We build feed and indexing units for a large packaging-machine manufacturer, which reopens our supply terms every year. We need a 400 W AC servo motor with a shaft encoder, made at a steady rate and always to the same mounting, so that one type serves every axis. Our fitters must be able to change a torn lead without taking out the rotor, and to renew both bearings.

The shafts lie level and need no holding brake. The drive is separate and already chosen. The machines are hosed and dusty, and the motors stand close together in rows.

| Item | Target or limit |
|---|---|
| Volume | 50,000 a year |
| Drive | 220 V single phase; gives 2.8 A continuous, 8.4 A peak |
| Torque | 1.27 N m at 3000 rpm; 3.8 N m peak |
| Top speed | 5000 rpm |
| Encoder | Incremental, 2500 lines, 5 V line-driver signals with commutation |
| Mounting | 60 mm square face; pilot 50 h7, 3 high; four M5 screws on a 70 mm circle |
| Shaft | 14 h6 for a 25 mm hub, ending 30 mm from the face; 5 x 5 x 20 key; M4 in the end |
| Shaft load | 245 N sideways at 17.5 mm from the face; 98 N along, either way |
| Bearing life | 20,000 h at 3000 rpm under that load |
| Length behind the face | 105 mm at most |
| Width | Inside the 60 mm square; on the lead side, 50 mm from the axis, without the bend of the leads |
| Mass | 1.3 kg at most, without leads |
| Protection | IP65, 0 to 40 °C |
| Winding | Rise of 105 K at most at rated load, on a 250 x 250 x 6 mm aluminium plate |

---

**What the ratings ask**

1.27 N m at 3000 rpm is 1.27 × 314 = 399 W. The drive gives 2.8 A, so the motor must make at least 0.45 N m per ampere, plus its own drag.

The front bearing's middle lies 8.9 mm behind the face and the rear one's 70.3 mm. The 245 N side load thus puts 245 × 87.8 / 61.4 = 350 N on the front bearing and 105 N on the rear.

**Main choices**

| Choice | Taken | Rejected, and why |
|---|---|---|
| Slots and poles | 12 and 10, one coil per tooth | 12 and 8: the winding factor falls from 0.933 to 0.866, which leaves 1.24 N m at the shaft for the same gap field |
| Stator | Chain of teeth, wound open and rolled shut | Closed ring: full coils stand 0.7 mm apart at their closest, so no lane for a needle |
| Frame | One cup with flange, bearing seat and stator seat | Bare stack between two shields: every gap between 72 sheets must then be sealed for IP65 |
| Front bearing | 6202 | 6002: about 12,000 h |
| Encoder | Magnet and angle sensor on the shaft's end | Optical disc: on a 30 mm track, 2500 lines are 0.019 mm wide, so grease or dust hides them |

**Torque from a 36 mm stack**

The winding is laid out for 30 V between lines at 1000 rpm. That gives 1.73 × 30 / 104.7 = 0.496 N m/A, or 1.39 N m at 2.8 A. Iron, seal and bearings are estimated to lose 17 W, or 0.05 N m, leaving about 1.33 N m. A 34 mm stack would leave 1.26, which is too little. At 5000 rpm the back voltage is 150 V of the 220 V available.

Each coil has 102 turns of 0.355 mm wire, and each phase has two parallel paths. The wire carries 1.4 A / 0.099 mm² = 14 A/mm², so the winding is potted into the housing to get its heat out. Hot copper loses 3 × 2.8² × 1.8 Ω × 1.41 = 60 W.

Twelve slots and ten poles cog every 6°. The magnets therefore stand in two rows, 3° apart. At 5000 rpm each 2.95 g magnet pulls outward with about 13 N; adhesive and a glass-fibre wrap hold it.

**Getting the front bearing past the stator**

The stator is shrunk into a housing at 150 °C and potted, so the bearing must follow it in cold. The stator's bore is 35.4 mm for the 35 mm bearing. The wrapped rotor is 34.7 mm, which leaves a 0.35 mm running gap. The bearing can come out the same way.

The front bearing locates the shaft, between a collar and a circlip on the shaft, and a shoulder and a bevelled circlip in the housing. The rear 6001 slides under a 40 N wave washer, because the aluminium housing grows more than the shaft.

With 138 N along the shaft, the front bearing's equivalent load is 0.56 × 350 + 1.87 × 138 = 454 N. A 7.65 kN rating then gives about 26,500 h at 3000 rpm.

At the keyway's inner end 11 mm is left of the shaft's 14: bending is 19 MPa and torsion 15 MPa. Bending peaks in the front bearing, at 245 × 26.4 / 331 = 20 MPa. These are before notch effects. Even four times as much, 80 and 60 MPa, combines to √(80² + 3 × 60²) = 131 MPa, against a fatigue strength of about 250 MPa for C45.

**Leads inside 50 mm**

The power lead's box stands 14.5 mm off the housing. A gland pointing straight out would reach 55 mm from the axis. Pointing rearward, its lead would run into the encoder gland. It points forward, along the housing, and the whole stays within 43.7 mm.

Three power cores end in a plug under the lead cover. The fourth goes to an earth terminal on the housing's bare metal. The encoder lead plugs into the back of its board. Each cover slides back along its lead, so either lead can be changed without touching the rotor.

**Keeping water out of a hot frame**

At 40 °C ambient the frame is estimated to reach 110 °C, so the rubber is FKM. A double-lip seal runs on the shaft. O-rings close the shield and encoder cover, and a gasket the lead cover; all three are squeezed by a fifth.

**Materials and processes at 50,000 a year**

| Piece | Material | Process | What it asks |
|---|---|---|---|
| Housing, rear shield, encoder cover | Aluminium A380 | Die-cast, machined and painted; the housing is painted before machining | Draft; stock on the seats |
| Lead cover | PA6-GF30 V0 | Moulded round the gland's neck | A parting that steps up to the neck |
| Gland neck | Brass C360 | Turned, knurled | A head for the plastic to grip |
| Gland nut | PA6-GF30 V0 | Moulded, tapped | Sides that lean both ways from the hexagon |
| Gasket, gland insert | FKM | Moulded | A flat parting face |
| Stator and rotor laminations | M400-50A, 0.5 mm | Stamped | One outline for the whole stack |
| End insulator | PPS-GF40 | Moulded | Rounded edges for the wire |
| Connection ring, encoder board | FR4 | Circuit board | Four layers |
| Shaft | Steel C45 | Turned, milled, hardened under the seal, ground | Centres in both ends |
| Core collar | 11SMnPb30 | Turned | A plain ring |
| Encoder hub | Aluminium 6061-T6 | Turned, tapped | Steps on one axis |
| Encoder carrier | PBT-GF30 V0 | Moulded | Even walls |
| Shaft cap | LDPE | Moulded | Draft |
| Nameplate | PET | Die-cut | None |

Magnets, wire, bearings, circlips, seal, O-rings, connectors, encoder gland, screws and leads are bought.

**One way together**

1. Wind the open chain, roll it shut and weld it. Shrink it into the housing, where a dowel keys it.
2. Fit the power socket and connection ring, then pot.
3. Seat the front bearing and its circlip through the stator.
4. Guide in the balanced rotor. Fit shaft circlip, seal and encoder hub.
5. Screw on the shield, which a second dowel keys. Plug in the power lead and close its cover.
6. Fit the encoder, calibrate it with the shaft turning and store its zero. Plug in its lead and close up.

For service, notches at the shield's seam take a lever.

**Check against the brief**

| Target | Verdict |
|---|---|
| Volume | Tooling suits it; line rate to be tested |
| Drive, 1.27 N m | Calculated 1.33 N m at 2.8 A; to be tested |
| Peak 3.8 N m | Estimated 3.85 N m at 8.4 A with saturation; to be tested |
| 5000 rpm | Estimated to need 170 V at rated current; to be tested |
| Encoder | 2500 lines with commutation set; accuracy to be tested |
| Mounting and shaft | Met as drawn: 60 mm square, pilot 49.99 mm and 3 high, four 5.5 mm holes on 70 mm; 14 mm shaft, free for 25 mm and ending at 30, with 5 x 5 x 20 key and M4 |
| Shaft load | Met by calculation: at most 20 MPa bending and 15 MPa torsion, before notch effects, and 131 of about 250 MPa with them; 98 N along puts 6 MPa on the shaft circlip's groove |
| Bearing life | About 26,500 h by load; grease life near 110 °C to be worked out before release, and tested |
| Length | Met, 93 mm |
| Width | Met, 60 mm square and 43.7 mm on the lead side |
| Mass | Estimated 1.15 kg; to be weighed |
| IP65 | To be tested; the plugs on the leads' outer ends have no seals, so they need a dry box or sealed types |
| Winding rise | Estimated 85 K; to be tested |
| Service | Leads met: they unplug under their covers. Bearings not yet met: both can be reached, but after new ones the encoder's zero must be stored again, and how the fitters do that is still to be worked out |

Weak spots:

- The peak torque has almost no margin. If the motor falls short, its stack must grow; 12 mm of length is free.
- The encoder's connectors are rated for 125 °C beside a frame near 110 °C.
- Every encoder needs its own calibration.
- No sensor watches the winding; the drive must estimate its heat from the current.
- The power gland's nut clears the housing by only 0.35 mm, so a spanner must come from outside.

**Bare hands near a 110 °C frame**

At that heat the frame burns skin at a touch, and whoever hoses or mends the machine can reach it. Before release, each row of motors needs a fixed guard on the machine that lets air through, opened only once they have cooled, and the winding's rise and the heat at the encoder's connectors must also be tested under it. This need is missed: the model has no such guard. The motor already fills its 60 mm square, so it can't carry one itself. Still to be worked out with the machine's maker are the rows' length and spacing, the guard's fixing points, the way out for the leads, openings that keep fingers off the frame but pass enough air, and how long the motors take to cool.

design.py (build123d, millimetres) builds the pieces and their assembly, and ends with product, the parts list, where each made piece names the folder of its shop programs. Its other words: bodies: what moves as one, the first standing still; joins: how the copies of a body hold; joints: a tree, each at 0 in the pose drawn; loose: taken away before the rest moves; flexible: thin and springy; cables: drawn only; order: each copy with the way it comes from, and how far; show: about six seconds of the product at work; stands: false if it is held, hung or bolted down; mounted: what a wall, door or bench holds; in_place: wound, tied or threaded where it sits; yearly: how many are made in a year; spec: the ratings, loads, sizes and flows of such a product; drives: what moves each axis. Part 1 of 2:

FILE: design.py
"""AC servo motor, 60 mm frame: 400 W, 220 V, 1.27 N m at 3000 rpm, IP65, with a 2500-line encoder.

Motor coordinates: z along the shaft, 0 on the mounting face and negative to the rear; y up; both leads on -x.
"""
import math

from build123d import *


# Mounting face of the 60 mm servo frame: pilot 50 h7, four M5 clearance holes on PCD 70
FRAME = 60
FLANGE_T = 6
FLANGE_R = 4
FLANGE_BLEND = 0.4  # stays clear of an M5 socket head
BOLT_PCD = 70
BOLT_HOLE = 5.5
PILOT_D = 49.99
PILOT_H = 3
POCKET_ID, POCKET_OD, POCKET_ARC = 34.5, 43, 70
POCKET_DEPTH = 4

# Housing
SEAM_Z = -72
FLAT_W = 40.2  # of each flat, between the corner reliefs
RELIEF_D = 60.4
LOBE_R, RELIEF_R = 1.7, 1.5
BODY_DRAFT = 0.6
PRY_R, PRY_W = 30, 2  # a notch in one lobe of each corner, to lever the shield off
TIE_AT = (16.2, 26)  # the shield screw, in the corner's other lobe
TIE_TAP, TIE_DRILL = 6.5, 8
DOWEL_D, DOWEL_DRILL, DOWEL_SEAT, DOWEL_CLEAR = 2.5, 2.35, 2.48, 2.6  # ISO 2338 m6, pressed into the housing
SHIELD_DOWEL_AT, SHIELD_DOWEL_L, SHIELD_DOWEL_IN, SHIELD_DOWEL_DRILLED = (12.4, 27), 6, 3.5, 4.2  # the shield fits one way only
STATOR_DOWEL_Y, STATOR_DOWEL_L, STATOR_DOWEL_TIP = 6.7, 4, -25.8  # under the lead cover; it keys the stator
STOCK = 0.5  # on cast faces that are machined
LEAD_IN = 0.5
END_WALL_Z = -3.5
BOSS_D, BOSS_Z = 41, -17.2  # front bearing boss
SHOULDER_D = 53.6  # the stator stops on it
SPIGOT_BORE = 55.2
RIB_D = 25  # between seal and bearing
CORE_DRAFT, BORE_DRAFT = 2.5, 1
CAST_R = 0.55  # in the floors of cast pockets

# Bearings: ISO 15 sizes 6202-2Z/C3 and 6001-2Z/C3 with grease for 150 C
FRONT_BORE, FRONT_OD, FRONT_W, FRONT_RACE = 15, 35, 11, 21.4
FRONT_Z = -3.4
REAR_BORE, REAR_OD, REAR_W, REAR_RACE = 12, 28, 8, 17.1
REAR_Z = -66.3
BEARING_FIT = 0.005  # journals k5, front seat K6; they take 14 um at most of the 11 to 25 um of C3, and 7 of 18 as a rule
FRONT_JOURNAL, REAR_JOURNAL, FRONT_SEAT = FRONT_BORE + BEARING_FIT, REAR_BORE + BEARING_FIT, FRONT_OD - BEARING_FIT
BORE_CLIP_T, BORE_CLIP_D, BORE_CLIP_BEVEL = 1.5, 36.7, 15  # a bevelled ring: it wedges the outer ring against its shoulder and leaves no end play
BORE_CLIP_GROOVE, BORE_CLIP_RELIEF = 37.4, 0.2  # the groove begins under the bearing, so that the ring bears on that alone
BORE_CLIP_Z = FRONT_Z - FRONT_W - BORE_CLIP_T
SHAFT_CLIP_T, SHAFT_CLIP_GROOVE, SHAFT_CLIP_SLOT = 1, 14.3, 1.1  # DIN 471
WAVE_OD, WAVE_ID, WAVE_T, WAVE_HIGH = 27.6, 23, 0.3, 1.4  # presses with 40 N at this height
WAVE_Z = REAR_Z - REAR_W - WAVE_HIGH

# Oil seal, DIN 3760 AS 15 x 28 x 5
SEAL_OD, SEAL_W = 28, 5
SEAL_Z = 2.8

# Stator: a chain of 12 teeth, hinged behind the slots. It is opened out straight to be wound in layers, rolled shut and welded
SLOTS = 12
SHEET_T = 0.5
SHEETS = 72  # as a rule: the stator is stacked to height under the welding clamp, within half a sheet, since its rear end places the ring and the live pins
STACK = SHEETS * SHEET_T
STACK_Z = -23.5
STACK_END = STACK_Z - STACK
STATOR_SEAT = 55
STATOR_OD = STATOR_SEAT + 0.07  # shrink fit, still tight with the housing at 140 C
STATOR_BORE = FRONT_OD + 0.4  # the front bearing passes it
TOOTH_W = 4.4
TIP_X, YOKE_X = 18.5, 24.6  # flat faces at both ends of a tooth's flank
SLOT_MOUTH, SLOT_OUT = 2, 25
HINGE_R, HINGE_HOLE, LANCE = 26.7, 0.6, 0.01  # the yoke is lanced from each slot to this hole
HALF_PITCH = 180 / SLOTS
TOOTH_ANGLES = [HALF_PITCH * (2 * k + 1) for k in range(SLOTS)]
HINGE_ANGLES = [a - HALF_PITCH for a in TOOTH_ANGLES[1:]]
PEG_R, PEG_HOLE, PEG_D, PEG_L = 25, 1.2, 1.1, 1.5  # the insulator is gated on its peg's tip, so the vestige stands free in the hole
PEG_EDGE = 0.15
WELD_GROOVE, WELD_ANGLES = 1.2, TOOTH_ANGLES[:5] + TOOTH_ANGLES[7:]  # the other two teeth are welded in their notches
DOWEL_NOTCH_X, DOWEL_NOTCH_W = -25.5, DOWEL_D + 0.05
SEAM_NOTCH_X, SEAM_NOTCH_W = HINGE_R - HINGE_HOLE / 2, 0.8  # for the weld that shuts the chain
EARTH_NOTCH_X, EARTH_NOTCH_W = -26, 3.4  # clears the tip of the earth screw

# Insulation and winding
LINER_T, LINER_PROUD = 0.15, 2.4  # 2.5 of creepage from wire to iron
LINER_GAP, LINER_PLEAT = 0.1, 2  # between a liner's two halves
SADDLE_H, SADDLE_R = 2.6, 1  # the end insulator, over the tooth
GUARD_W, GUARD_H = 7.2, 5.1
POST_X, POST_W, POST_H, POST_BEVEL = 26.3, 5.8, 6.1, (0.8, 1.2)
GAP_W, GAP_Z = 3.2, 3.4  # in the post; the pin stands free in it
PIN_R, PIN_W, PIN_L, PIN_DEPTH = 25.45, 0.64, 6.6, 2.4
PIN_Z = STACK_END - GAP_Z + PIN_DEPTH
PIN_SEAT = 0.82  # the corners of the square pin cut into it
WIRE_D, WIRE_TURNS_Z, WIRE_TURNS_H = 0.4, 5, 1.2  # three turns of the stripped end round the pin, 1 clear of the plastic
COIL_BUILD = 3.3  # nine layers of wire that is 0.411 at most over its enamel; they have places for 105 turns
COIL_STEPS = (TIP_X + LINER_T, 22.5, 24.2, YOKE_X - LINER_T)
BRIDGE_R, BRIDGE_H, BRIDGE_ANGLES = 23.8, 4.4, HINGE_ANGLES[::2]  # the wire between the two coils of a pair
RING_OD, RING_ID, RING_T = 53.6, 36.4, 1  # connection ring
RING_Z = STACK_END - POST_H
PIN_HOLE = 1
RING_RUN_R = 20.8
SOCKET_PINS = [(-25.4, -2.5), (-RING_RUN_R, 0), (-25.4, 2.5)]  # U, V, W, staggered for 2.5 between their pads; with them the ring fits one way only
POTTING_END = -67.8

# Rotor: 10 poles in two staggered rows
POLES = 10
STAGGER = 3
POLE_ANGLES = [90 + STAGGER / 2 + 360 / POLES * k for k in range(POLES)]
CORE_OD, CORE_BORE = 28.8, 16
NUB_H = 0.8  # between the magnets
TAB_W, TAB_H = 2.9, 1
INTERLOCK_R, INTERLOCK_D, INTERLOCK_H, INTERLOCK_ANGLES = 12.2, 1.5, 0.25, POLE_ANGLES[1::2]  # half-sheared pegs under five poles; each sits in the next sheet's pit
MAGNET_W, MAGNET_T, MAGNET_EDGE, MAGNET_L = 8.2, 2.8, 2.5, 17.9
BOND = 0.03
MAGNET_SEAT = MAGNET_W + 0.1
WRAP_ID = CORE_OD + 2 * MAGNET_T
WRAP_T = 0.15
CORE_COLLAR_D, CORE_COLLAR_T, CORE_COLLAR_EDGE = 22, 3, 0.3  # pressed home onto the stack, wherever that ends
PUTTY_R, PUTTY_L, PUTTY_W, PUTTY_H = 12.6, 6, 2.8, 1.5  # one dab on each end of the stack; the balancing machine gives its size and angle

# Shaft: 14 h6 with a DIN 6885 A 5 x 5 x 20 key
SHAFT_D, SHAFT_END = 14, 30
HUB_STOP_Z, HUB_STOP_L = 5, 1.2  # a cone that stops the driven hub clear of the pilot
KEY_W, KEY_L, KEY_DEPTH, KEY_Z = 5, 20, 3, 17.5
KEYWAY_W = KEY_W - 0.03  # P9
END_TAP, END_TAP_DEPTH, END_DRILL, END_DRILL_DEPTH = 4, 15, 3.3, 17
COLLAR_D = 19
CORE_SEAT = CORE_BORE + 0.03  # press fit
CORE_SEAT_END = STACK_END - CORE_COLLAR_T - 1.5  # takes a stack that is 1.5 over length
NECK_D = 15.5
TAB_SLOT_W, TAB_SLOT_DEPTH = 3, 1.2
TAIL_D, TAIL_Z, TAIL_END = 7.98, -74.6, -79.4  # for the encoder hub
FLAT_DEPTH, FLAT_Z = 0.5, -74.8
CENTRE_D, CENTRE_DEPTH, END_SINK_D = 2.4, 1.2, 5  # 90 degree centres in both ends

# Shaft cap
CAP_Z, CAP_WALL, CAP_END, CAP_EDGE, CAP_DRAFT = 4, 0.9, 0.9, 0.4, 0.5
CAP_BORE, RIDGE_W, RIDGE_TOP = 14.5, 5.6, 9.9  # inside, at the mouth
CAP_MOUTH, CAP_MOUTH_L = 15.1, 0.8  # lead-in
VENT_D, VENT_Y = 2, 6.5
GRIP_D, GRIP_W, GRIP_L = 13.6, 1, 14  # three ribs that pinch the shaft as the wall springs out

# Rear shield
SHIELD_T = 7
SHIELD_Z = SEAM_Z - SHIELD_T
SHIELD_DRAFT, SHIELD_EDGE = 1.8, 0.6
SPIGOT_D, SPIGOT_ID, SPIGOT_L = SPIGOT_BORE - 0.04, 49.6, 3.9
CORD = 1.5  # of the O-rings; those that seal are squeezed by a fifth
GROOVE_W, GROOVE_DEPTH = 2, 1.2
SPIGOT_GROOVE_D = SPIGOT_BORE - 2 * GROOVE_DEPTH
SPIGOT_GROOVE_Z = SEAM_Z + 0.9
REAR_BOSS_D, REAR_BOSS_Z = 33.6, -66
REAR_SEAT = REAR_OD + 0.01  # the outer ring slides
CREEP_GROOVE_D, CREEP_GROOVE_Z = 30.6, REAR_Z - REAR_W / 2  # an O-ring keeps the outer ring from creeping round
SHIELD_DOWEL_HOLE = 3
SPOKES, SPOKE_W = 8, 6
CARRIER_BORE = 18
RECESS_D, FLOOR_Z = 54.5, -78
FACE_GROOVE_D = 50.5  # middle of the groove
SCREW_R = 21  # cover and carrier screws
COVER_SCREW_ANGLES, CARRIER_SCREW_ANGLES = (45, 135, 225, 315), (90, 270)
M3, M3_CLEAR, M3_DRILL = 3, 3.4, 2.5

# Encoder
HUB_D, HUB_BORE, HUB_Z, HUB_END = 14, 8, -74.8, -82
SET_SCREW_Z, SET_SCREW_L = -77.2, 3
SENSOR_MAGNET_D, SENSOR_MAGNET_T = 10, 2
MAGNET_POCKET, HUB_VENT = SENSOR_MAGNET_D + 0.05, 4
BOARD_D, BOARD_T, BOARD_Z = 34.6, 1.2, -84.2
BOARD_SCREW_R, BOARD_SCREW_ANGLES, BOARD_HOLE = 14.3, (0, 120, 240), 2.4
BOARD_PEG_R, BOARD_PEG_ANGLES, BOARD_PEG_D, BOARD_PEG_HOLE, BOARD_PEG_POST = 15.2, (30, 190), 1.45, 1.5, 2.6  # they centre the sensor
CARRIER_T, CARRIER_ID, CARRIER_SPIGOT_L, CARRIER_OD = 1.6, 15.6, 1.6, 33.4
CARRIER_WALL, CARRIER_FILLET = 1.2, 0.8
CARRIER_PEG_R, CARRIER_PEG_L, CARRIER_PEG_HOLE = 16.9, 1.4, 2  # the carrier fits one way only
FORK_R, FORK_W, FORK_SLOT_R, FORK_SLOT_W = 23.6, 6.4, 21, 2.2  # it takes the cover's rib, so the cover fits one way only
EAR_W = 5.8
PILLAR_D, PILLAR_HOLE = 4.6, 1.8
SOCKET_X, SOCKET_L, SOCKET_W, SOCKET_H = 3, 5, 19.6, 3.4  # Hirose GT50, 16 ways at 1 mm, on the back of the board; X is its mouth, which faces the gland
PLUG_W, PLUG_H, PLUG_IN, PLUG_OUT = 17.6, 2.2, 3.6, 3
PLUG_GRIP = 0.06

# Encoder cover
COVER_D, COVER_END, COVER_EDGE = 54.4, -93, 2
COVER_DRAFT = 2.5
COVER_ID, COVER_T, COVER_PILOT_L = 48.6, 1.8, 1.2
COLUMN_D, WELL_D, WELL_DEPTH, WELL_WALL = 5.6, 7.4, 2.2, 1.3  # round the screws
WASHER_T = 0.5  # seals each screw
COVER_RIB_R, COVER_RIB_W = 21.8, 1.9
PAD_X, PAD_W, PAD_INSIDE = -26.4, 13.2, -22.2  # the gland's seat is a flat on the cup, over a pad inside it
ENCODER_GLAND_Z = -85.6

# Lead cover; its own x points to the front and its z away from the housing
LEAD_Z = -58
SEAT_X = -29
GASKET_T, GASKET_SQUEEZED, GASKET_LAND, GASKET_WEB = 1.25, 1, 1.2, 0.8
FOOT_L, FOOT_W, FOOT_T, FOOT_R, FOOT_EDGE = 21, 31, 1.6, 2.5, 0.4
BOX_L, BOX_W, BOX_H, BOX_EDGE = 17.4, 25.8, 13.5, 0.6
BOX_WALL, BOX_FRONT_WALL, BOX_DRAFT = 1.4, 2.7, 1
NOOK_AT, NOOK_R = (4.7, 8.1), 2.8  # where the corner nooks for the screws begin
FOOT_SCREW_AT = (8, 13)
FOOT_PAD_D = 4.4  # limits the gasket's squeeze
M2, M2_CLEAR, M2_DRILL, M2_TAP_DEPTH, M2_DRILL_DEPTH = 2, 2.3, 1.6, 3, 3.6
POWER_GLAND_H = 6.8
NECK_COLLAR_D, NECK_COLLAR_L, NECK_RIB_W = 11, 1, 1.6
STEP_W, STEP_LEAN = 13, 5  # the parting steps up to the neck's axis through a gap in the foot
WINDOW_Z, WINDOW_L, WINDOW_W, WINDOW_R = -64.2, 6, 10.6, 1.6  # for the stator socket
GASKET_NOOK = (5.6, 10.6)

# Under the lead cover, in its coordinates, with heights from the housing's seat
HEADER_X, HEADER_L, HEADER_W, HEADER_H, HEADER_WALL, HEADER_BASE = -4.7, 4.8, 11.2, 6, 0.7, 1.7  # stator socket
HEADER_PITCH, HEADER_BEND_Z, HEADER_END_Z = 3, RING_Z + 0.8, RING_Z - RING_T - 0.5
HEADER_PLUG_H, HEADER_CORE_H = 12.7, 8.3  # the cover's roof keeps the plug in
EARTH_Y, EARTH_SCREW_L = -8.2, 4
TAG_T, TAG_L, TAG_BARREL, TAG_BARREL_L = 0.8, 11, 3.2, 5  # earth terminal, DIN 46234 3-1
LOCK_WASHER_T = 0.8  # DIN 127 B

# Cable glands. The power gland's brass neck is moulded into the lead cover; the encoder gland is screwed in
GLAND_THREAD, POWER_PITCH, ENCODER_PITCH, ENTRY_L = 10, 0.75, 1, 4  # M10 x 0.75 and M10 x 1
POWER_LEAD_D, ENCODER_LEAD_D = 7, 5.5
JACKET_PLAY = 0.2  # the jackets pass right through
POWER_NUT_Z, ENCODER_NUT_Z = 1.4, 2  # from the gland's seat to the nut's mouth
NUT_D, NUT_L, NUT_RIBS, NUT_FLUTE = 13, 9.4, 48, 0.2
NUT_AF, NUT_HEX_L, NUT_CORNER_R, NUT_EDGE = 12, 2.7, 0.3, 0.2  # the hexagon's corners stand proud of the ribs
NUT_BORE, NUT_BORE_L, NUT_TAP_L, NUT_CONE_L = 9.2, 7.6, 6, 8.4
NUT_DRAFT = 0.8
LIP_T, LIP_L, LIP_PLAY = 0.9, 0.7, 0.25  # the nut's round lip, about the jacket
NECK_IN = 5.4  # how far a neck reaches into its nut
NECK_BORE, NECK_END, NECK_EDGE = POWER_LEAD_D + JACKET_PLAY, POWER_NUT_Z + NECK_IN, 0.5
NECK_HEAD_D, NECK_HEAD_L, NECK_HEAD_Z = 10.6, 0.9, -1.9  # knurled, and shut in by the cover's front wall
NECK_RELIEF_D, NECK_RELIEF_L = 9, 2.65  # the thread runs out here, and the cover's collar closes on it
NECK_THREAD_Z = NECK_HEAD_Z + NECK_HEAD_L + NECK_RELIEF_L
INSERT_SQUEEZE = 0.9  # the power gland's insert is so much longer than its room between the neck and the tight nut
GLAND_WASHER_T, GLAND_COLLAR_T = 0.4, 1.3  # the encoder gland's body has a hexagon for the same spanner as its nut

# Nameplate
LABEL_W, LABEL_L, LABEL_R, LABEL_T, LABEL_Z = 31, 41.5, 2.5, 0.1, -37.7

# Lead plugs, 4.14 mm pitch
WAY_PITCH, PLUG_BODY_L, PLUG_NOSE_L, BOOT_L = 4.14, 14, 9.7, 14

TURNED = Rot(180, 0, 0)
NECK_PLACE = Location((BOX_L / 2, 0, POWER_GLAND_H), (0, 90, 0))  # in the lead cover
UP = (Align.CENTER, Align.CENTER, Align.MIN)
DOWN = (Align.CENTER, Align.CENTER, Align.MAX)


def tan(angle):
    return math.tan(math.radians(angle))


def polar(radius, angle):
    return radius * math.cos(math.radians(angle)), radius * math.sin(math.radians(angle))


def rearward(z):
    """A sketch plane across the shaft that faces the rear."""
    return Plane((0, 0, z), x_dir=(1, 0, 0), z_dir=(0, 0, -1))


def leadward(x, z):
    """A sketch plane that faces the lead side, with its x toward the shaft's end."""
    return Plane((x, 0, z), x_dir=(0, 0, 1), z_dir=(-1, 0, 0))


def section(*points):
    """A half section through the axis, from (radius, z) corners; a third number rounds that corner."""
    with BuildSketch(Plane.XZ) as half:
        with BuildLine():
            Polyline(*[p[:2] for p in points], close=True)
        make_face()
        for p in points:
            if len(p) > 2:
                fillet(half.vertices().sort_by_distance(p[:2])[0], p[2])
    return half.sketch


def drafted(sketch, height, angle):
    """A prism that rises from a level sketch, with its sides leaning in by the draft."""
    with BuildPart() as prism:
        extrude(sketch, amount=height, dir=(0, 0, 1))
        draft(prism.faces().sort_by(Axis.Z)[1:-1], Plane.XY.offset(sketch.center().Z), angle)
    return prism.part


def quarters(x, y):
    return [(x, y), (-y, x), (-x, -y), (y, -x)]


def corners(x, y):
    return [(x, y), (-x, y), (-x, -y), (x, -y)]


def body_outline(plane, inset=0.0):
    """Four flats, with the corners relieved for the mounting bolts."""
    with BuildSketch() as relief:
        with Locations(*corners((FLAT_W + FRAME) / 2 - inset, (FLAT_W + FRAME) / 2 - inset)):
            Rectangle(FRAME, FRAME)
        Circle(RELIEF_D / 2 - inset, mode=Mode.SUBTRACT)
    with BuildSketch(plane) as outline:
        Rectangle(FRAME - 2 * inset, FRAME - 2 * inset)
        add(relief.sketch, mode=Mode.SUBTRACT)
        fillet([v for v in outline.vertices() if math.hypot(v.X, v.Y) > RELIEF_D / 2 + 1], LOBE_R - inset)
        fillet([v for v in outline.vertices() if math.hypot(v.X, v.Y) < RELIEF_D / 2 - inset + 0.01], RELIEF_R + inset)
    return outline.sketch


def housing_well():
    """The cored well round the bearing boss, from the boss's end to the mouth of the bore."""
    bore_mouth = STATOR_SEAT / 2 - 0.25
    bore_end = bore_mouth - (STACK_Z - SEAM_Z) * tan(BORE_DRAFT)
    return [(BOSS_D / 2, BOSS_Z, 1.2), (BOSS_D / 2 + (END_WALL_Z - BOSS_Z) * tan(CORE_DRAFT), END_WALL_Z, 1.5),
            (bore_end - (END_WALL_Z - STACK_Z) * tan(CORE_DRAFT), END_WALL_Z, 1.5), (bore_end, STACK_Z), (bore_mouth, SEAM_Z - STOCK)]


def housing_casting():
    """The housing as it leaves the die: one half forms the pilot, the other the outside and the bore."""
    seat = FRONT_OD / 2 - 0.3
    with BuildPart() as casting:
        # the body blends into the back of the flange
        Box(2 * FRAME, 2 * FRAME, FLANGE_T, align=DOWN)
        extrude(body_outline(rearward(0)), amount=-SEAM_Z + STOCK, taper=BODY_DRAFT)
        fillet(casting.faces().filter_by(Plane.XY).sort_by(Axis.Z)[1].inner_wires()[0].edges(), FLANGE_BLEND)
        with BuildSketch(rearward(0)):
            RectangleRounded(FRAME, FRAME, FLANGE_R)
        extrude(amount=-SEAM_Z + STOCK, taper=BODY_DRAFT, mode=Mode.INTERSECT)
        with BuildSketch():
            RectangleRounded(FRAME, FRAME, FLANGE_R)
        extrude(amount=STOCK)
        revolve(section((0, STOCK), (PILOT_D / 2 + STOCK + 0.1, STOCK), (PILOT_D / 2 + STOCK - 0.1, PILOT_H + STOCK), (0, PILOT_H + STOCK)))
        # cored bore, with the well round the bearing boss
        room = section((0, PILOT_H + STOCK), (SEAL_OD / 2 - 0.3, PILOT_H + STOCK), (SEAL_OD / 2 - 0.7, SEAL_Z - SEAL_W + STOCK, 0.8), (RIB_D / 2 - STOCK, SEAL_Z - SEAL_W + STOCK),
                       (RIB_D / 2 - 0.3, FRONT_Z - STOCK), (seat - (FRONT_Z - BOSS_Z) * tan(CORE_DRAFT), FRONT_Z - STOCK, 1), (seat, BOSS_Z), *housing_well(), (0, SEAM_Z - STOCK))
        revolve(room, mode=Mode.SUBTRACT)
        # arc pockets in the pilot
        lean = STOCK * tan(5)
        with BuildSketch(rearward(PILOT_H + STOCK)) as pockets:
            with PolarLocations(0, 4):
                Polygon((0, 0), polar(FRAME, -POCKET_ARC / 2), polar(FRAME, POCKET_ARC / 2), align=None)
            Circle(POCKET_OD / 2 + lean, mode=Mode.INTERSECT)
            Circle(POCKET_ID / 2 - lean, mode=Mode.SUBTRACT)
            fillet(pockets.vertices().filter_by(lambda v: min(abs(v.X), abs(v.Y)) > 1), 1)
        extrude(amount=POCKET_DEPTH + STOCK, taper=5, mode=Mode.SUBTRACT)
        fillet(casting.edges(Select.LAST).group_by(Axis.Z)[0], CAST_R)
        # pry notches
        with BuildSketch(Plane.XY.offset(SEAM_Z - STOCK)):
            with PolarLocations(PRY_R, 4, 135):
                with Locations((0, -1)):
                    Rectangle(8, 13, align=(Align.MIN, Align.MAX))
        extrude(amount=PRY_W + STOCK, mode=Mode.SUBTRACT)
    return casting.part


def housing_front_profile():
    """Seal bore, from its mouth inward."""
    return [(SEAL_OD / 2 + 0.25, PILOT_H), (SEAL_OD / 2, PILOT_H - 0.7), (SEAL_OD / 2, SEAL_Z - SEAL_W), (RIB_D / 2, SEAL_Z - SEAL_W)]


def housing_rear_profile():
    """Spigot bore and stator seat, then the bearing seat, from the rear inward."""
    stator = [(SPIGOT_BORE / 2 + 0.3, SEAM_Z), (SPIGOT_BORE / 2, SEAM_Z + 0.8), (SPIGOT_BORE / 2, STACK_END - 1.5), (STATOR_SEAT / 2, STACK_END - 0.5),
              (STATOR_SEAT / 2, STACK_Z), (SHOULDER_D / 2, STACK_Z), (SHOULDER_D / 2, STACK_Z + 5.3), (SHOULDER_D / 2 - 0.7, STACK_Z + 6)]
    bearing = [(FRONT_SEAT / 2 + LEAD_IN, BOSS_Z), (FRONT_SEAT / 2, BOSS_Z + LEAD_IN), (FRONT_SEAT / 2, FRONT_Z), (RIB_D / 2, FRONT_Z), (RIB_D / 2, SEAL_Z - SEAL_W)]
    return stator, bearing


def bore_clip_flank(radius):
    """The z of the bevel that ring and groove share."""
    return BORE_CLIP_Z + (radius - FRONT_OD / 2) * tan(BORE_CLIP_BEVEL)


def drilled(d, depth):
    """A blind hole along -z that ends in the drill's point."""
    with BuildPart() as hole:
        revolve(section((0, 0), (d / 2, 0), (d / 2, -depth), (0, -depth - d / 2 / tan(59))))
    return hole.part


def make_housing():
    stator, bearing = housing_rear_profile()
    with BuildPart() as housing:
        add(housing_casting())
        # mounting face, pilot and seal bore
        revolve(section((FRAME, 0), (PILOT_D / 2, 0), (PILOT_D / 2, PILOT_H - LEAD_IN), (PILOT_D / 2 - LEAD_IN, PILOT_H), *housing_front_profile(),
                        (0, SEAL_Z - SEAL_W), (0, 2 * PILOT_H), (FRAME, 2 * PILOT_H)), mode=Mode.SUBTRACT)
        # rear face, stator seat, bearing seat and circlip groove
        revolve(section((0, SEAM_Z - 1), (FRAME, SEAM_Z - 1), (FRAME, SEAM_Z), *stator, (BOSS_D / 2 + 2, stator[-1][1]), (BOSS_D / 2 + 2, BOSS_Z - 1),
                        (bearing[0][0] + 1, BOSS_Z - 1), *bearing, (0, SEAL_Z - SEAL_W)), mode=Mode.SUBTRACT)
        front = FRONT_Z - FRONT_W + BORE_CLIP_RELIEF
        revolve(section((FRONT_OD / 2 - 1, front), (BORE_CLIP_GROOVE / 2, front), *[(r, bore_clip_flank(r)) for r in (BORE_CLIP_GROOVE / 2, FRONT_OD / 2 - 1)]), mode=Mode.SUBTRACT)
        with PolarLocations(BOLT_PCD / 2, 4, 45):
            Cylinder(BOLT_HOLE / 2, 2 * FLANGE_T + 2, mode=Mode.SUBTRACT)
        with Locations(*[Location((x, y, SEAM_Z), (180, 0, 0)) for x, y in quarters(*TIE_AT)]):
            Cylinder(M3 / 2, TIE_TAP, align=DOWN, mode=Mode.SUBTRACT)
            add(drilled(M3_DRILL, TIE_DRILL), mode=Mode.SUBTRACT)
        with Locations(Location((*SHIELD_DOWEL_AT, SEAM_Z), (180, 0, 0))):
            Cylinder(DOWEL_SEAT / 2, SHIELD_DOWEL_IN, align=DOWN, mode=Mode.SUBTRACT)
            add(drilled(DOWEL_DRILL, SHIELD_DOWEL_DRILLED), mode=Mode.SUBTRACT)
        # seat, window and screw holes of the lead cover
        with BuildSketch(leadward(SEAT_X, LEAD_Z)):
            RectangleRounded(FOOT_L + 1, FOOT_W + 1, 3)
        extrude(amount=2, mode=Mode.SUBTRACT)
        with BuildSketch(leadward(SEAT_X, WINDOW_Z)):
            RectangleRounded(WINDOW_L, WINDOW_W, WINDOW_R)
        extrude(amount=-4, mode=Mode.SUBTRACT)
        with Locations(leadward(SEAT_X, LEAD_Z)):
            with Locations(*corners(*FOOT_SCREW_AT)):
                Cylinder(M2 / 2, M2_TAP_DEPTH, align=DOWN, mode=Mode.SUBTRACT)
                add(drilled(M2_DRILL, M2_DRILL_DEPTH), mode=Mode.SUBTRACT)
            for y, d in ((STATOR_DOWEL_Y, DOWEL_SEAT), (EARTH_Y, M3)):
                with Locations((0, y)):
                    Cylinder(d / 2, 4, align=DOWN, mode=Mode.SUBTRACT)
    return housing.part


def shield_casting():
    """The rear shield as cast: a spoked web between the rim and the bearing boss."""
    inset = -SEAM_Z * tan(BODY_DRAFT)
    spigot_top = SEAM_Z + SPIGOT_L
    with BuildPart() as casting:
        extrude(body_outline(rearward(SEAM_Z), inset), amount=SHIELD_T, taper=SHIELD_DRAFT)
        fillet(casting.edges().group_by(Axis.Z)[0], SHIELD_EDGE)
        extrude(body_outline(Plane.XY.offset(SEAM_Z), inset), amount=STOCK, taper=-SHIELD_DRAFT)
        revolve(section((SPIGOT_ID / 2 - 0.3, SEAM_Z), (SPIGOT_D / 2 + STOCK + 0.1, SEAM_Z), (SPIGOT_D / 2 + STOCK - 0.15, spigot_top + STOCK), (SPIGOT_ID / 2, spigot_top + STOCK)))
        revolve(section((0, SEAM_Z), (SPIGOT_ID / 2 - 0.3, SEAM_Z), (SPIGOT_ID / 2, spigot_top + STOCK), (0, spigot_top + STOCK)), mode=Mode.SUBTRACT)
        revolve(section((0, SEAM_Z), (REAR_BOSS_D / 2 + 0.35, SEAM_Z), (REAR_BOSS_D / 2, REAR_BOSS_Z), (0, REAR_BOSS_Z)))
        with BuildSketch(rearward(SEAM_Z)) as pockets:
            Circle(SPIGOT_ID / 2 - 0.6)
            Circle(REAR_BOSS_D / 2 + 0.65, mode=Mode.SUBTRACT)
            with PolarLocations(SCREW_R, SPOKES):
                Rectangle(SCREW_R, SPOKE_W, mode=Mode.SUBTRACT)
            fillet(pockets.vertices(), 1.5)
        extrude(amount=SEAM_Z - WAVE_Z, taper=5, mode=Mode.SUBTRACT)
        fillet(casting.edges(Select.LAST).group_by(Axis.Z)[0], CAST_R)
        revolve(section((0, REAR_BOSS_Z), (REAR_OD / 2 - 0.3, REAR_BOSS_Z), (REAR_OD / 2 - 0.8, WAVE_Z + STOCK, 1), (CARRIER_BORE / 2 - 0.3, WAVE_Z + STOCK),
                        (CARRIER_BORE / 2 - 0.6, FLOOR_Z - STOCK), (RECESS_D / 2 - 0.6, FLOOR_Z - STOCK), (RECESS_D / 2 - 0.5, SHIELD_Z), (0, SHIELD_Z)), mode=Mode.SUBTRACT)
    return casting.part


def shield_profiles():
    """The spigot from its end to the seam, and the bearing seat from its mouth inward."""
    top = SEAM_Z + SPIGOT_L
    spigot = [(SPIGOT_D / 2 - 0.3, top), (SPIGOT_D / 2, top - 0.6), (SPIGOT_D / 2, SEAM_Z)]
    seat = [(REAR_SEAT / 2 + LEAD_IN, REAR_BOSS_Z), (REAR_SEAT / 2, REAR_BOSS_Z - LEAD_IN), (REAR_SEAT / 2, WAVE_Z), (CARRIER_BORE / 2, WAVE_Z), (CARRIER_BORE / 2, FLOOR_Z - 1)]
    return spigot, seat


def shield_tapped_holes():
    return [polar(SCREW_R, a) for a in sorted((*COVER_SCREW_ANGLES, *CARRIER_SCREW_ANGLES))]


def make_rear_shield():
    spigot, seat = shield_profiles()
    top = spigot[0][1]
    with BuildPart() as shield:
        add(shield_casting())
        revolve(section((SPIGOT_ID / 2 - 1, top + 1), (SPIGOT_ID / 2 - 1, top), *spigot, (FRAME, SEAM_Z), (FRAME, top + 1)), mode=Mode.SUBTRACT)
        revolve(section((0, REAR_BOSS_Z), *seat, (0, FLOOR_Z - 1)), mode=Mode.SUBTRACT)
        # recess for the encoder cover
        revolve(section((0, SHIELD_Z), (RECESS_D / 2 + 0.3, SHIELD_Z), (RECESS_D / 2, SHIELD_Z + 0.3), (RECESS_D / 2, FLOOR_Z), (CARRIER_BORE / 2 + 0.3, FLOOR_Z),
                        (CARRIER_BORE / 2, FLOOR_Z + 0.3), (0, FLOOR_Z + 0.3)), mode=Mode.SUBTRACT)
        # O-ring grooves
        with BuildSketch(Plane.XZ):
            with Locations((SPIGOT_GROOVE_D / 2, SPIGOT_GROOVE_Z)):
                Rectangle(2 * GROOVE_DEPTH, GROOVE_W, align=(Align.MIN, Align.MIN))
            with Locations((FACE_GROOVE_D / 2, FLOOR_Z)):
                Rectangle(GROOVE_W, GROOVE_DEPTH, align=(Align.CENTER, Align.MIN))
            with Locations((CREEP_GROOVE_D / 2, CREEP_GROOVE_Z)):
                Rectangle(2 * GROOVE_DEPTH, GROOVE_W, align=(Align.MAX, Align.CENTER))
        revolve(mode=Mode.SUBTRACT)
        with BuildSketch(Plane.XY.offset(SHIELD_Z)):
            with Locations(*quarters(*TIE_AT)):
                Circle(M3_CLEAR / 2)
            with Locations(*shield_tapped_holes()):
                Circle(M3 / 2)
        extrude(amount=SHIELD_T, mode=Mode.SUBTRACT)
        # blind holes for the housing's dowel and the carrier's peg
        with Locations((*SHIELD_DOWEL_AT, SEAM_Z)):
            add(drilled(DOWEL_CLEAR, SHIELD_DOWEL_HOLE), mode=Mode.SUBTRACT)
        with Locations(Location((0, -CARRIER_PEG_R, FLOOR_Z), (180, 0, 0))):
            add(drilled(DOWEL_CLEAR, CARRIER_PEG_HOLE), mode=Mode.SUBTRACT)
    return shield.part


def cover_casting():
    """The encoder cover as cast: a cup with four screw columns, a pad inside for the gland and a rib that clocks it."""
    mouth = FLOOR_Z + STOCK
    depth = mouth - COVER_END
    outer = COVER_D / 2 + 0.35
    floor = COVER_END + COVER_T
    with BuildPart() as casting:
        revolve(section((COVER_ID / 2, mouth), (outer, mouth), (outer - depth * tan(COVER_DRAFT), COVER_END, COVER_EDGE), (0, COVER_END), (0, floor),
                        (COVER_ID / 2 - (mouth - floor) * tan(CORE_DRAFT), floor, 1)))
        with BuildSketch(Plane.XY.offset(floor - 0.5)):
            with Locations((PAD_INSIDE + 0.6, 0)):
                RectangleRounded(3.6, PAD_W + 1.2, 1.2, align=(Align.MAX, Align.CENTER))
        extrude(amount=mouth - floor + 0.5, taper=2.4)
        with Locations(*[(*polar(SCREW_R, a), floor - 0.5) for a in COVER_SCREW_ANGLES]):
            Cone(COLUMN_D / 2 + 0.6, COLUMN_D / 2, mouth - floor + 0.5, align=UP)
            Cone(WELL_D / 2 + WELL_WALL, WELL_D / 2 + WELL_WALL - 0.3, WELL_DEPTH + WELL_WALL - COVER_T + 0.5, align=UP)
        with BuildSketch(Plane.XY.offset(floor - 0.5)):  # a web from each column to the wall
            for a in COVER_SCREW_ANGLES:
                with Locations(Location(polar(SCREW_R + 2.6, a), a)):
                    Rectangle(5.2, COLUMN_D)
            lean = (FLOOR_Z - floor) * tan(2.4)
            with Locations((COVER_RIB_R - lean, 0)):
                RectangleRounded(4.4, COVER_RIB_W + 2 * lean, 1, align=(Align.MIN, Align.CENTER))
        extrude(amount=mouth - floor + 0.5, taper=2.4)
        with Locations(*[(*polar(SCREW_R, a), COVER_END) for a in COVER_SCREW_ANGLES]):
            Cone(WELL_D / 2 + 0.2, WELL_D / 2, WELL_DEPTH, align=UP, mode=Mode.SUBTRACT)
    return casting.part


def make_encoder_cover():
    with BuildPart() as cover:
        add(cover_casting())
        # sealing face and pilot
        revolve(section((0, FLOOR_Z), (COVER_D / 2 - 0.3, FLOOR_Z), (COVER_D / 2, FLOOR_Z - 0.3), (COVER_D / 2, FLOOR_Z - COVER_PILOT_L), (FRAME, FLOOR_Z - COVER_PILOT_L),
                        (FRAME, FLOOR_Z + 1), (0, FLOOR_Z + 1)), mode=Mode.SUBTRACT)
        with BuildSketch(leadward(PAD_X, ENCODER_GLAND_Z)):
            Rectangle(FRAME, FRAME)
        extrude(amount=2, mode=Mode.SUBTRACT)
        with BuildSketch(leadward(PAD_X, ENCODER_GLAND_Z)):
            Circle(GLAND_THREAD / 2)
        extrude(amount=-6, mode=Mode.SUBTRACT)
        with Locations(*[(*polar(SCREW_R, a), FLOOR_Z) for a in COVER_SCREW_ANGLES]):
            Cylinder(M3_CLEAR / 2, FLOOR_Z - COVER_END, align=DOWN, mode=Mode.SUBTRACT)
    return cover.part


def box_outline(inset, front):
    """The lead cover's box, with a nook for a screw at each corner."""
    with BuildSketch() as outline:
        with Locations((-BOX_L / 2 + inset, 0)):
            Rectangle(BOX_L - inset - front, BOX_W - 2 * inset, align=(Align.MIN, Align.CENTER))
        with Locations(*corners(NOOK_AT[0] + 10, NOOK_AT[1] + 10)):
            RectangleRounded(20 + 2 * inset, 20 + 2 * inset, NOOK_R + inset, mode=Mode.SUBTRACT)
    return outline.sketch


def lead_room():
    with BuildSketch() as room:
        add(box_outline(BOX_WALL, BOX_FRONT_WALL))
        fillet(room.vertices().filter_by(lambda v: v.X < -BOX_L / 2 + BOX_WALL + 0.01 or v.X > BOX_L / 2 - BOX_FRONT_WALL - 0.01 or abs(v.Y) > BOX_W / 2 - BOX_WALL - 0.01), 0.5)
    return room.sketch


def lead_bore():
    """The way for the jacket, through neck and front wall."""
    with BuildPart() as bore:
        with Locations(NECK_PLACE * Pos(0, 0, NECK_END)):
            Cylinder(NECK_BORE / 2, NECK_END + BOX_FRONT_WALL + 0.25, align=DOWN)
    return bore.part


def parting_step(start, length):
    """The room under the neck, which the core fills; its sides lean, so that the cavity shuts on them without rubbing."""
    with BuildPart() as step:
        with BuildSketch(Plane.YZ.offset(start)):
            Trapezoid(STEP_W, POWER_GLAND_H, 90 - STEP_LEAN, align=(Align.CENTER, Align.MIN))
        extrude(amount=length)
    return step.part


def neck_profile():
    """The outside of the power gland's neck, from its end to its head, as (radius, z) from the cover's front."""
    r, head = GLAND_THREAD / 2, NECK_HEAD_Z + NECK_HEAD_L
    return [(r - NECK_EDGE, NECK_END), (r, NECK_END - NECK_EDGE), (r, NECK_THREAD_Z), (NECK_RELIEF_D / 2, NECK_THREAD_Z), (NECK_RELIEF_D / 2, head),
            (NECK_HEAD_D / 2, head), (NECK_HEAD_D / 2, NECK_HEAD_Z)]


def make_power_gland_neck():
    with BuildPart() as neck:
        revolve(section((NECK_BORE / 2, NECK_END), *neck_profile(), (NECK_BORE / 2, NECK_HEAD_Z)))
    return neck.part


def make_lead_cover():
    front, lean = BOX_L / 2, POWER_GLAND_H * tan(BOX_DRAFT)
    with BuildPart() as cover:
        with BuildSketch():
            RectangleRounded(FOOT_L, FOOT_W, FOOT_R)
        extrude(amount=FOOT_T)
        fillet(cover.edges().group_by(Axis.Z)[-1], FOOT_EDGE)
        add(parting_step(front, FOOT_L), mode=Mode.SUBTRACT)  # room for the nut
        with BuildSketch(mode=Mode.PRIVATE) as box:
            add(box_outline(0, 0))
            fillet(box.vertices().filter_by(lambda v: abs(v.X) > BOX_L / 2 - 0.01 or abs(v.Y) > BOX_W / 2 - 0.01), 1)
        add(drafted(box.sketch, BOX_H, BOX_DRAFT))
        fillet(cover.faces().sort_by(Axis.Z)[-1].edges(), BOX_EDGE)
        # below the neck the wall leans the other way, for the core
        with BuildPart():
            with BuildSketch(Plane.XZ):
                Polygon((front - 1, 0), (front, 0), (front + lean, POWER_GLAND_H), (front - 1, POWER_GLAND_H), align=None)
            extrude(amount=STEP_W, both=True)
            add(parting_step(0, FOOT_L), mode=Mode.INTERSECT)
        # a collar round the gland's neck, with a rib above it
        with Locations(NECK_PLACE):
            Cylinder(NECK_COLLAR_D / 2, 2 * NECK_COLLAR_L)
        with Locations((front, 0, BOX_H - 0.1)):
            Box(2 * NECK_COLLAR_L, NECK_RIB_W, BOX_H - POWER_GLAND_H - NECK_RELIEF_D / 2 - 0.4, align=DOWN)
        with Locations(NECK_PLACE):
            add(make_power_gland_neck(), mode=Mode.SUBTRACT)
        with Locations(*corners(*FOOT_SCREW_AT)):
            Cylinder(FOOT_PAD_D / 2, GASKET_SQUEEZED, align=DOWN)
            Cylinder(M2_CLEAR / 2, 2 * FOOT_T, mode=Mode.SUBTRACT)
        add(drafted(lead_room(), BOX_H - BOX_WALL, BOX_DRAFT), mode=Mode.SUBTRACT)
        add(lead_bore(), mode=Mode.SUBTRACT)
    return cover.part


def gland_cone(cable):
    """Where the nut bears on the insert, as (radius, z) from the nut's mouth."""
    return [(NUT_BORE / 2, NUT_BORE_L), (cable / 2 + LIP_PLAY, NUT_CONE_L)]


def gland_nut_blank(cable):
    """The nut before it is tapped; its sides lean away from the hexagon's shoulder."""
    shoulder, mouth = NUT_L - NUT_HEX_L, cable / 2 + LIP_PLAY
    with BuildPart() as nut:
        with BuildSketch(Plane.XY.offset(shoulder), mode=Mode.PRIVATE) as hexagon:
            RegularPolygon(NUT_AF / 2, 6, major_radius=False)
            fillet(hexagon.vertices(), NUT_CORNER_R)
        add(drafted(hexagon.sketch, NUT_HEX_L, NUT_DRAFT))
        fillet(nut.edges().group_by(Axis.Z)[-1], NUT_EDGE)
        # ribbed skirt
        with BuildPart():
            Cone(NUT_D / 2 - shoulder * tan(NUT_DRAFT), NUT_D / 2, shoulder, align=UP)
            with PolarLocations(NUT_D / 2, NUT_RIBS, 180 / NUT_RIBS):
                with Locations(Location((0, 0, shoulder), (0, NUT_DRAFT, 45))):
                    Box(NUT_FLUTE * math.sqrt(2), NUT_FLUTE * math.sqrt(2), 3 * shoulder, mode=Mode.SUBTRACT)
        revolve(section((0, NUT_L), (mouth + LIP_T, NUT_L), (mouth + LIP_T, NUT_L + LIP_L, 2 * NUT_EDGE), (0, NUT_L + LIP_L)))
        revolve(section((0, 0), (NUT_BORE / 2 + NUT_BORE_L * tan(NUT_DRAFT), 0), *gland_cone(cable), (mouth, NUT_L + LIP_L), (0, NUT_L + LIP_L)), mode=Mode.SUBTRACT)
    return nut.part


def make_gland_nut(cable):
    with BuildPart() as nut:
        add(gland_nut_blank(cable))
        Cylinder(GLAND_THREAD / 2, NUT_TAP_L, align=UP, mode=Mode.SUBTRACT)
    return nut.part


def make_gland_insert(cable, squeeze=0.0):
    """The nut wedges it against the neck's end and onto the jacket. The bought gland's insert is drawn as squeezed"""
    with BuildPart() as insert:
        revolve(section((cable / 2, NECK_IN - squeeze), (NUT_BORE / 2, NECK_IN - squeeze), *gland_cone(cable), (cable / 2, NUT_CONE_L)))
    return insert.part


def make_power_gland_nut():
    return make_gland_nut(POWER_LEAD_D)


def make_power_gland_insert():
    return make_gland_insert(POWER_LEAD_D, INSERT_SQUEEZE)


def gasket_outline(inset):
    with BuildSketch() as outline:
        with Locations((inset - FOOT_L / 2, 0)):
            Rectangle((FOOT_L + BOX_L) / 2 - 2 * inset, FOOT_W - 2 * inset, align=(Align.MIN, Align.CENTER))
        with Locations(*corners(GASKET_NOOK[0] + 5, GASKET_NOOK[1] + 5)):
            RectangleRounded(10 + 2 * inset, 10 + 2 * inset, FOOT_PAD_D / 2 + inset, mode=Mode.SUBTRACT)
    return outline.sketch


def make_lead_gasket():
    """A narrow land seals under the cover; the web inside it keeps its shape."""
    with BuildPart() as gasket:
        extrude(gasket_outline(0), amount=GASKET_T, dir=(0, 0, 1))
        extrude(gasket_outline(GASKET_LAND).moved(Pos(0, 0, GASKET_WEB)), amount=GASKET_T, dir=(0, 0, 1), mode=Mode.SUBTRACT)
        extrude(lead_room(), amount=GASKET_T, dir=(0, 0, 1), mode=Mode.SUBTRACT)
    return gasket.part


def slot_side(inner):
    """One side of the slot on the x axis, from the tooth's tip at y = inner to the slot's floor. Tip and yoke are square to the tooth."""
    c, s = polar(1, HALF_PITCH)
    flank = [(x * c + TOOTH_W / 2 * s, x * s - TOOTH_W / 2 * c) for x in (TIP_X, YOKE_X)]
    return [((TIP_X - inner * s) / c, inner), *flank, (SLOT_OUT, (YOKE_X - SLOT_OUT * c) / s)]


def slot_corners():
    half = [(STATOR_BORE / 2 - 1, SLOT_MOUTH / 2), *slot_side(SLOT_MOUTH / 2)]
    return [(u, -v) for u, v in half] + half[::-1]


def stator_notches(length=1.8):
    """The notches in the rim, as middle, length and width."""
    floors = [(DOWEL_NOTCH_X, STATOR_DOWEL_Y, DOWEL_NOTCH_W), (EARTH_NOTCH_X, EARTH_Y, EARTH_NOTCH_W), (SEAM_NOTCH_X, 0, SEAM_NOTCH_W)]
    return [(x + math.copysign(length / 2, x), y, length, width) for x, y, width in floors]


def make_stator_lamination():
    with BuildPart() as lamination:
        with BuildSketch():
            Circle(STATOR_OD / 2)
            Circle(STATOR_BORE / 2, mode=Mode.SUBTRACT)
            with PolarLocations(0, SLOTS):
                Polygon(*slot_corners(), align=None, mode=Mode.SUBTRACT)
            # eleven hinges, and the chain's two ends on the x axis
            with Locations(*[Location(polar(HINGE_R, a), a) for a in HINGE_ANGLES]):
                Circle(HINGE_HOLE / 2, mode=Mode.SUBTRACT)
                Rectangle(HINGE_R - TIP_X, LANCE, align=(Align.MAX, Align.CENTER), mode=Mode.SUBTRACT)
            Rectangle(STATOR_OD, LANCE, align=(Align.MIN, Align.CENTER), mode=Mode.SUBTRACT)
            with PolarLocations(PEG_R, SLOTS, HALF_PITCH):
                Circle(PEG_HOLE / 2, mode=Mode.SUBTRACT)
            with Locations(*[polar(STATOR_OD / 2, a) for a in WELD_ANGLES]):
                Circle(WELD_GROOVE / 2, mode=Mode.SUBTRACT)
            for x, y, length, width in stator_notches():
                with Locations((x, y)):
                    Rectangle(length, width, mode=Mode.SUBTRACT)
        extrude(amount=SHEET_T)
    return lamination.part

def insulator_plan():
    """Guard and post on the end of the tooth on the x axis."""
    with BuildSketch() as guard:
        Rectangle(TIP_X, GUARD_W, align=(Align.MIN, Align.CENTER))
        Circle(STATOR_BORE / 2, mode=Mode.SUBTRACT)
    with BuildSketch() as post:
        with Locations((YOKE_X, 0)):
            Rectangle(POST_X - YOKE_X, POST_W, align=(Align.MIN, Align.CENTER))
    return guard.sketch, post.sketch


def post_side():
    """The post from the side; its bevel clears the housing's cast wall."""
    return section((YOKE_X, 0), (POST_X, 0), (POST_X, POST_H - POST_BEVEL[1]), (POST_X - POST_BEVEL[0], POST_H), (YOKE_X, POST_H))


def make_end_insulator():
    guard, post = insulator_plan()
    with BuildPart() as insulator:
        add(drafted(post, POST_H, 0.5))
        extrude(post_side(), amount=POST_W, both=True, mode=Mode.INTERSECT)
        add(drafted(guard, GUARD_H, 0.5))
        with BuildSketch(Plane.YZ.offset(TIP_X - 0.1)) as saddle:
            Rectangle(TOOTH_W, SADDLE_H, align=(Align.CENTER, Align.MIN))
            fillet(saddle.vertices().group_by(Axis.Y)[-1], SADDLE_R)
        extrude(amount=YOKE_X - TIP_X + 0.2)
        with Locations((PIN_R, 0, GAP_Z)):
            Box(POST_W, GAP_W, POST_H, align=UP, mode=Mode.SUBTRACT)
            Cylinder(PIN_SEAT / 2, PIN_DEPTH, align=DOWN, mode=Mode.SUBTRACT)
        with Locations((PEG_R, 0)):
            Cylinder(PEG_D / 2, PEG_L, align=DOWN)
        chamfer(insulator.edges().group_by(Axis.Z)[0], PEG_EDGE)
    return insulator.part


def make_slot_liner():
    """It lines the slot on the x axis, with a pleat in its floor that lets the chain open. After winding, each end is folded round its coil
    and tucked in beside the pleat, which shuts the mouth and parts the phases. It is drawn with its folds shut"""
    gap = LINER_GAP / 2
    with BuildSketch() as room:
        Polygon(*slot_side(gap + LINER_T)[::-1], (SLOT_OUT, gap + LINER_T), align=None)
        offset(amount=-LINER_T, kind=Kind.INTERSECTION)
    with BuildPart() as liner:
        with BuildSketch():
            Polygon(*slot_side(gap)[::-1], (SLOT_OUT - LINER_PLEAT, gap), (SLOT_OUT - LINER_PLEAT, 0), (SLOT_OUT, 0), align=None)
            add(room.sketch, mode=Mode.SUBTRACT)
            mirror(about=Plane.XZ)
        extrude(amount=STACK / 2 + LINER_PROUD, both=True)
    return liner.part


def coil_build(x):
    """How thick the wire lies on a tooth, at x from the axis: it keeps inside the liner's flaps and the slot's floor."""
    c, s = polar(1, HALF_PITCH)
    edge = min((x * s - LINER_GAP / 2 - 2 * LINER_T) / c, (SLOT_OUT - LINER_T - x * c) / s)
    return min(edge - TOOTH_W / 2 - LINER_T, COIL_BUILD)


def coil_outside(places):
    width, length = TOOTH_W + 2 * LINER_T, STACK + 2 * SADDLE_H
    with BuildPart() as body:
        for x, build in places:
            with BuildSketch(Plane.YZ.offset(x)):
                RectangleRounded(width + 2 * build, length + 2 * build, build + SADDLE_R / 2)
        loft(ruled=True)
    return body.part


def make_coil():
    """The winding of the tooth on the x axis, with its end led round the pin."""
    turns_z = -STACK / 2 - WIRE_TURNS_Z
    with BuildPart() as coil:
        add(coil_outside([(x, coil_build(x)) for x in COIL_STEPS]))
        Box(2 * YOKE_X, TOOTH_W + 2 * LINER_T, STACK + 2 * SADDLE_H, mode=Mode.SUBTRACT)
        with Locations(Location((PIN_R, (PIN_W + WIRE_D) / 2, turns_z), (0, -90, 0))):
            Cylinder(0.45 * WIRE_D, PIN_R - COIL_STEPS[-2] + WIRE_D, align=UP)
        with BuildSketch(Plane((PIN_R, 0, turns_z))):
            RectangleRounded(PIN_W + 2 * WIRE_D, PIN_W + 2 * WIRE_D, WIRE_D)
            Rectangle(PIN_W, PIN_W, mode=Mode.SUBTRACT)
        extrude(amount=WIRE_TURNS_H / 2, both=True)
    return coil.part


def wound_tooth():
    """The room that a coil and its insulators take."""
    with BuildPart() as tooth:
        add(coil_outside([(TIP_X, coil_build(COIL_STEPS[0])), (COIL_STEPS[1] - LINER_T, COIL_BUILD), (YOKE_X, COIL_BUILD)]))
        with BuildPart(mode=Mode.PRIVATE) as insulator:
            extrude(insulator_plan()[0], amount=GUARD_H, dir=(0, 0, 1))
            extrude(post_side(), amount=POST_W / 2, both=True)
        with Locations(Pos(0, 0, STACK / 2), Pos(0, 0, -STACK / 2) * TURNED):
            add(insulator.part)
        with Locations((PIN_R, 0, PIN_Z - STACK_Z + STACK / 2)):
            Box(PIN_W, PIN_W, PIN_L, align=DOWN)
        with Locations((PIN_R, 0, -STACK / 2 - WIRE_TURNS_Z)):
            Box(PIN_W + 2 * WIRE_D, PIN_W + 2 * WIRE_D, WIRE_TURNS_H)
    return tooth.part


def make_potting():
    """Poured into the housing under vacuum, round a mandrel and with the earth's hole plugged. What soaks into coils and slots is left out"""
    bore, middle = STATOR_BORE / 2, STACK_Z - STACK / 2
    stator, _ = housing_rear_profile()
    with BuildPart() as potting:
        revolve(section((bore, STACK_Z), (bore, BOSS_Z), *housing_well()[:-1]))
        revolve(section((YOKE_X, STACK_Z), *stator[-3:], (YOKE_X, stator[-1][1])))
        revolve(section((bore, STACK_END), (bore, POTTING_END), (SPIGOT_BORE / 2, POTTING_END), *stator[2:4], (STATOR_SEAT / 2, STACK_END)))
        with BuildSketch(Plane.XY.offset(middle)):  # the slots' mouths
            with PolarLocations(0, SLOTS):
                Rectangle(TIP_X + 1, SLOT_MOUTH, align=(Align.MIN, Align.CENTER))
            Circle(bore, mode=Mode.SUBTRACT)
        extrude(amount=STACK / 2, both=True)
        with BuildSketch(Plane.XY.offset(middle)):  # the lined slots
            with PolarLocations(0, SLOTS):
                Polygon(*[(u, -v) for u, v in slot_side(0)], *slot_side(0)[:0:-1], align=None)
        extrude(amount=STACK / 2 + LINER_PROUD, both=True, mode=Mode.SUBTRACT)
        with Locations((0, 0, middle)):
            with PolarLocations(0, SLOTS, HALF_PITCH):
                add(wound_tooth(), mode=Mode.SUBTRACT)
        with Locations(*[Location((*polar(BRIDGE_R, a), STACK_Z + BRIDGE_H), (0, 0, a)) for a in BRIDGE_ANGLES]):
            Box(1.2 * WIRE_D, TOOTH_W, 1.2 * WIRE_D, mode=Mode.SUBTRACT)
        with Locations((0, 0, RING_Z - RING_T)):
            add(tube(RING_OD, RING_ID, RING_T), mode=Mode.SUBTRACT)
        with Locations(leadward(SEAT_X, LEAD_Z)):
            add(make_stator_socket(), mode=Mode.SUBTRACT)
    return potting.part


def make_terminal_pin():
    with BuildPart() as pin:
        Box(PIN_W, PIN_W, PIN_L, align=UP)
        chamfer(pin.edges().filter_by(Axis.Z, reverse=True), 0.15)
    return pin.part


def make_connection_ring():
    with BuildPart() as ring:
        with BuildSketch():
            Circle(RING_OD / 2)
            Circle(RING_ID / 2, mode=Mode.SUBTRACT)
            with PolarLocations(PIN_R, SLOTS, HALF_PITCH):
                Circle(PIN_HOLE / 2, mode=Mode.SUBTRACT)
            with Locations(*SOCKET_PINS):
                Circle(PIN_HOLE / 2, mode=Mode.SUBTRACT)
        extrude(amount=RING_T)
    return ring.part


def shaft_profiles():
    """The shaft from each end to the collar, as (radius, z)."""
    front = [(SHAFT_D / 2 - LEAD_IN, SHAFT_END), (SHAFT_D / 2, SHAFT_END - LEAD_IN), (SHAFT_D / 2, HUB_STOP_Z), (FRONT_BORE / 2, HUB_STOP_Z - HUB_STOP_L), (FRONT_BORE / 2, FRONT_Z + 0.8),
             (FRONT_JOURNAL / 2, FRONT_Z + 0.3), (FRONT_JOURNAL / 2, FRONT_Z - FRONT_W), (COLLAR_D / 2 - 0.3, FRONT_Z - FRONT_W), (COLLAR_D / 2, FRONT_Z - FRONT_W - 0.3), (COLLAR_D / 2, STACK_Z)]
    rear = [(TAIL_D / 2 - 0.3, TAIL_END), (TAIL_D / 2, TAIL_END + 0.3), (TAIL_D / 2, TAIL_Z), (REAR_JOURNAL / 2 - 0.3, TAIL_Z), (REAR_JOURNAL / 2, TAIL_Z + 0.6), (REAR_JOURNAL / 2, REAR_Z),
            (NECK_D / 2 - 0.3, REAR_Z), (NECK_D / 2, REAR_Z + 0.3), (NECK_D / 2, CORE_SEAT_END - 1), (CORE_SEAT / 2, CORE_SEAT_END), (CORE_SEAT / 2, STACK_Z)]
    return front, rear


def make_shaft():
    front, rear = shaft_profiles()
    with BuildPart() as shaft:
        revolve(section((0, SHAFT_END), *front, *rear[::-1], (CENTRE_D / 2, TAIL_END), (0, TAIL_END + CENTRE_DEPTH)))
        with Locations((0, 0, FRONT_Z)):
            add(tube(COLLAR_D, SHAFT_CLIP_GROOVE, SHAFT_CLIP_SLOT), mode=Mode.SUBTRACT)  # circlip groove
        with Locations((0, 0, SHAFT_END)):
            Cone(0, END_SINK_D / 2, END_SINK_D / 2, align=DOWN, mode=Mode.SUBTRACT)
            Cylinder(END_TAP / 2, END_TAP_DEPTH, align=DOWN, mode=Mode.SUBTRACT)
            add(drilled(END_DRILL, END_DRILL_DEPTH), mode=Mode.SUBTRACT)
        # keyway, open at the shaft's end
        with BuildSketch(Plane.XZ.offset(KEY_DEPTH - SHAFT_D / 2)):
            with Locations((0, SHAFT_END)):
                SlotOverall(2 * (SHAFT_END - KEY_Z) + KEY_L, KEYWAY_W, rotation=90)
        extrude(amount=-KEY_W, mode=Mode.SUBTRACT)
        # slot for the tabs of the rotor laminations
        with BuildSketch(Plane.XZ.offset(TAB_SLOT_DEPTH - CORE_BORE / 2)):
            with Locations((0, (STACK_Z + REAR_Z) / 2)):
                SlotCenterToCenter(STACK_Z - REAR_Z, TAB_SLOT_W, rotation=90)
        extrude(amount=-KEY_W, mode=Mode.SUBTRACT)
        # flat for the encoder hub's set screw
        with Locations((0, TAIL_D / 2 - FLAT_DEPTH, FLAT_Z)):
            Box(TAIL_D, 1, FLAT_Z - TAIL_END, align=(Align.CENTER, Align.MIN, Align.MAX), mode=Mode.SUBTRACT)
    return shaft.part


def make_rotor_lamination():
    """The poles stand half the stagger off the tab: the rear half of the stack is turned over."""
    with BuildPart() as lamination:
        with BuildSketch():
            Circle(CORE_OD / 2 + NUB_H)
            with PolarLocations(CORE_OD / 2, POLES, POLE_ANGLES[0]):
                Rectangle(2 * MAGNET_T, MAGNET_SEAT, mode=Mode.SUBTRACT)
            Circle(CORE_OD / 2)
            Circle(CORE_BORE / 2, mode=Mode.SUBTRACT)
            with Locations((0, CORE_BORE / 2)):
                Rectangle(TAB_W, 2 * TAB_H)
        extrude(amount=SHEET_T)
        with Locations(*[polar(INTERLOCK_R, a) for a in INTERLOCK_ANGLES]):
            Cylinder(INTERLOCK_D / 2, SHEET_T + INTERLOCK_H, align=UP)
            Cylinder(INTERLOCK_D / 2, INTERLOCK_H, align=UP, mode=Mode.SUBTRACT)
    return lamination.part


def make_rotor_magnet():
    inner, half = CORE_OD / 2 + BOND, MAGNET_W / 2
    heel = math.sqrt(inner**2 - half**2)
    with BuildPart() as magnet:
        with BuildSketch():
            with BuildLine():
                ThreePointArc((heel, -half), (inner, 0), (heel, half))
                Line((heel, half), (heel + MAGNET_EDGE, half))
                ThreePointArc((heel + MAGNET_EDGE, half), (WRAP_ID / 2, 0), (heel + MAGNET_EDGE, -half))
                Line((heel + MAGNET_EDGE, -half), (heel, -half))
            make_face()
        extrude(amount=MAGNET_L / 2, both=True)
    return magnet.part


def tube(outside, inside, length):
    with BuildPart() as ring:
        Cylinder(outside / 2, length, align=UP)
        Cylinder(inside / 2, length, align=UP, mode=Mode.SUBTRACT)
    return ring.part


def make_core_collar():
    with BuildPart() as collar:
        add(tube(CORE_COLLAR_D, CORE_BORE, CORE_COLLAR_T))
        chamfer(collar.edges().filter_by(GeomType.CIRCLE).group_by(Axis.Z)[-1], CORE_COLLAR_EDGE)
    return collar.part


def make_magnet_wrap():
    return tube(WRAP_ID + 2 * WRAP_T, WRAP_ID, STACK)


def make_balancing_putty():
    with BuildPart() as dab:
        with BuildSketch():
            SlotOverall(PUTTY_L, PUTTY_W)
        extrude(amount=PUTTY_H)
        fillet(dab.edges().group_by(Axis.Z)[-1], 0.8 * PUTTY_H)
    return dab.part
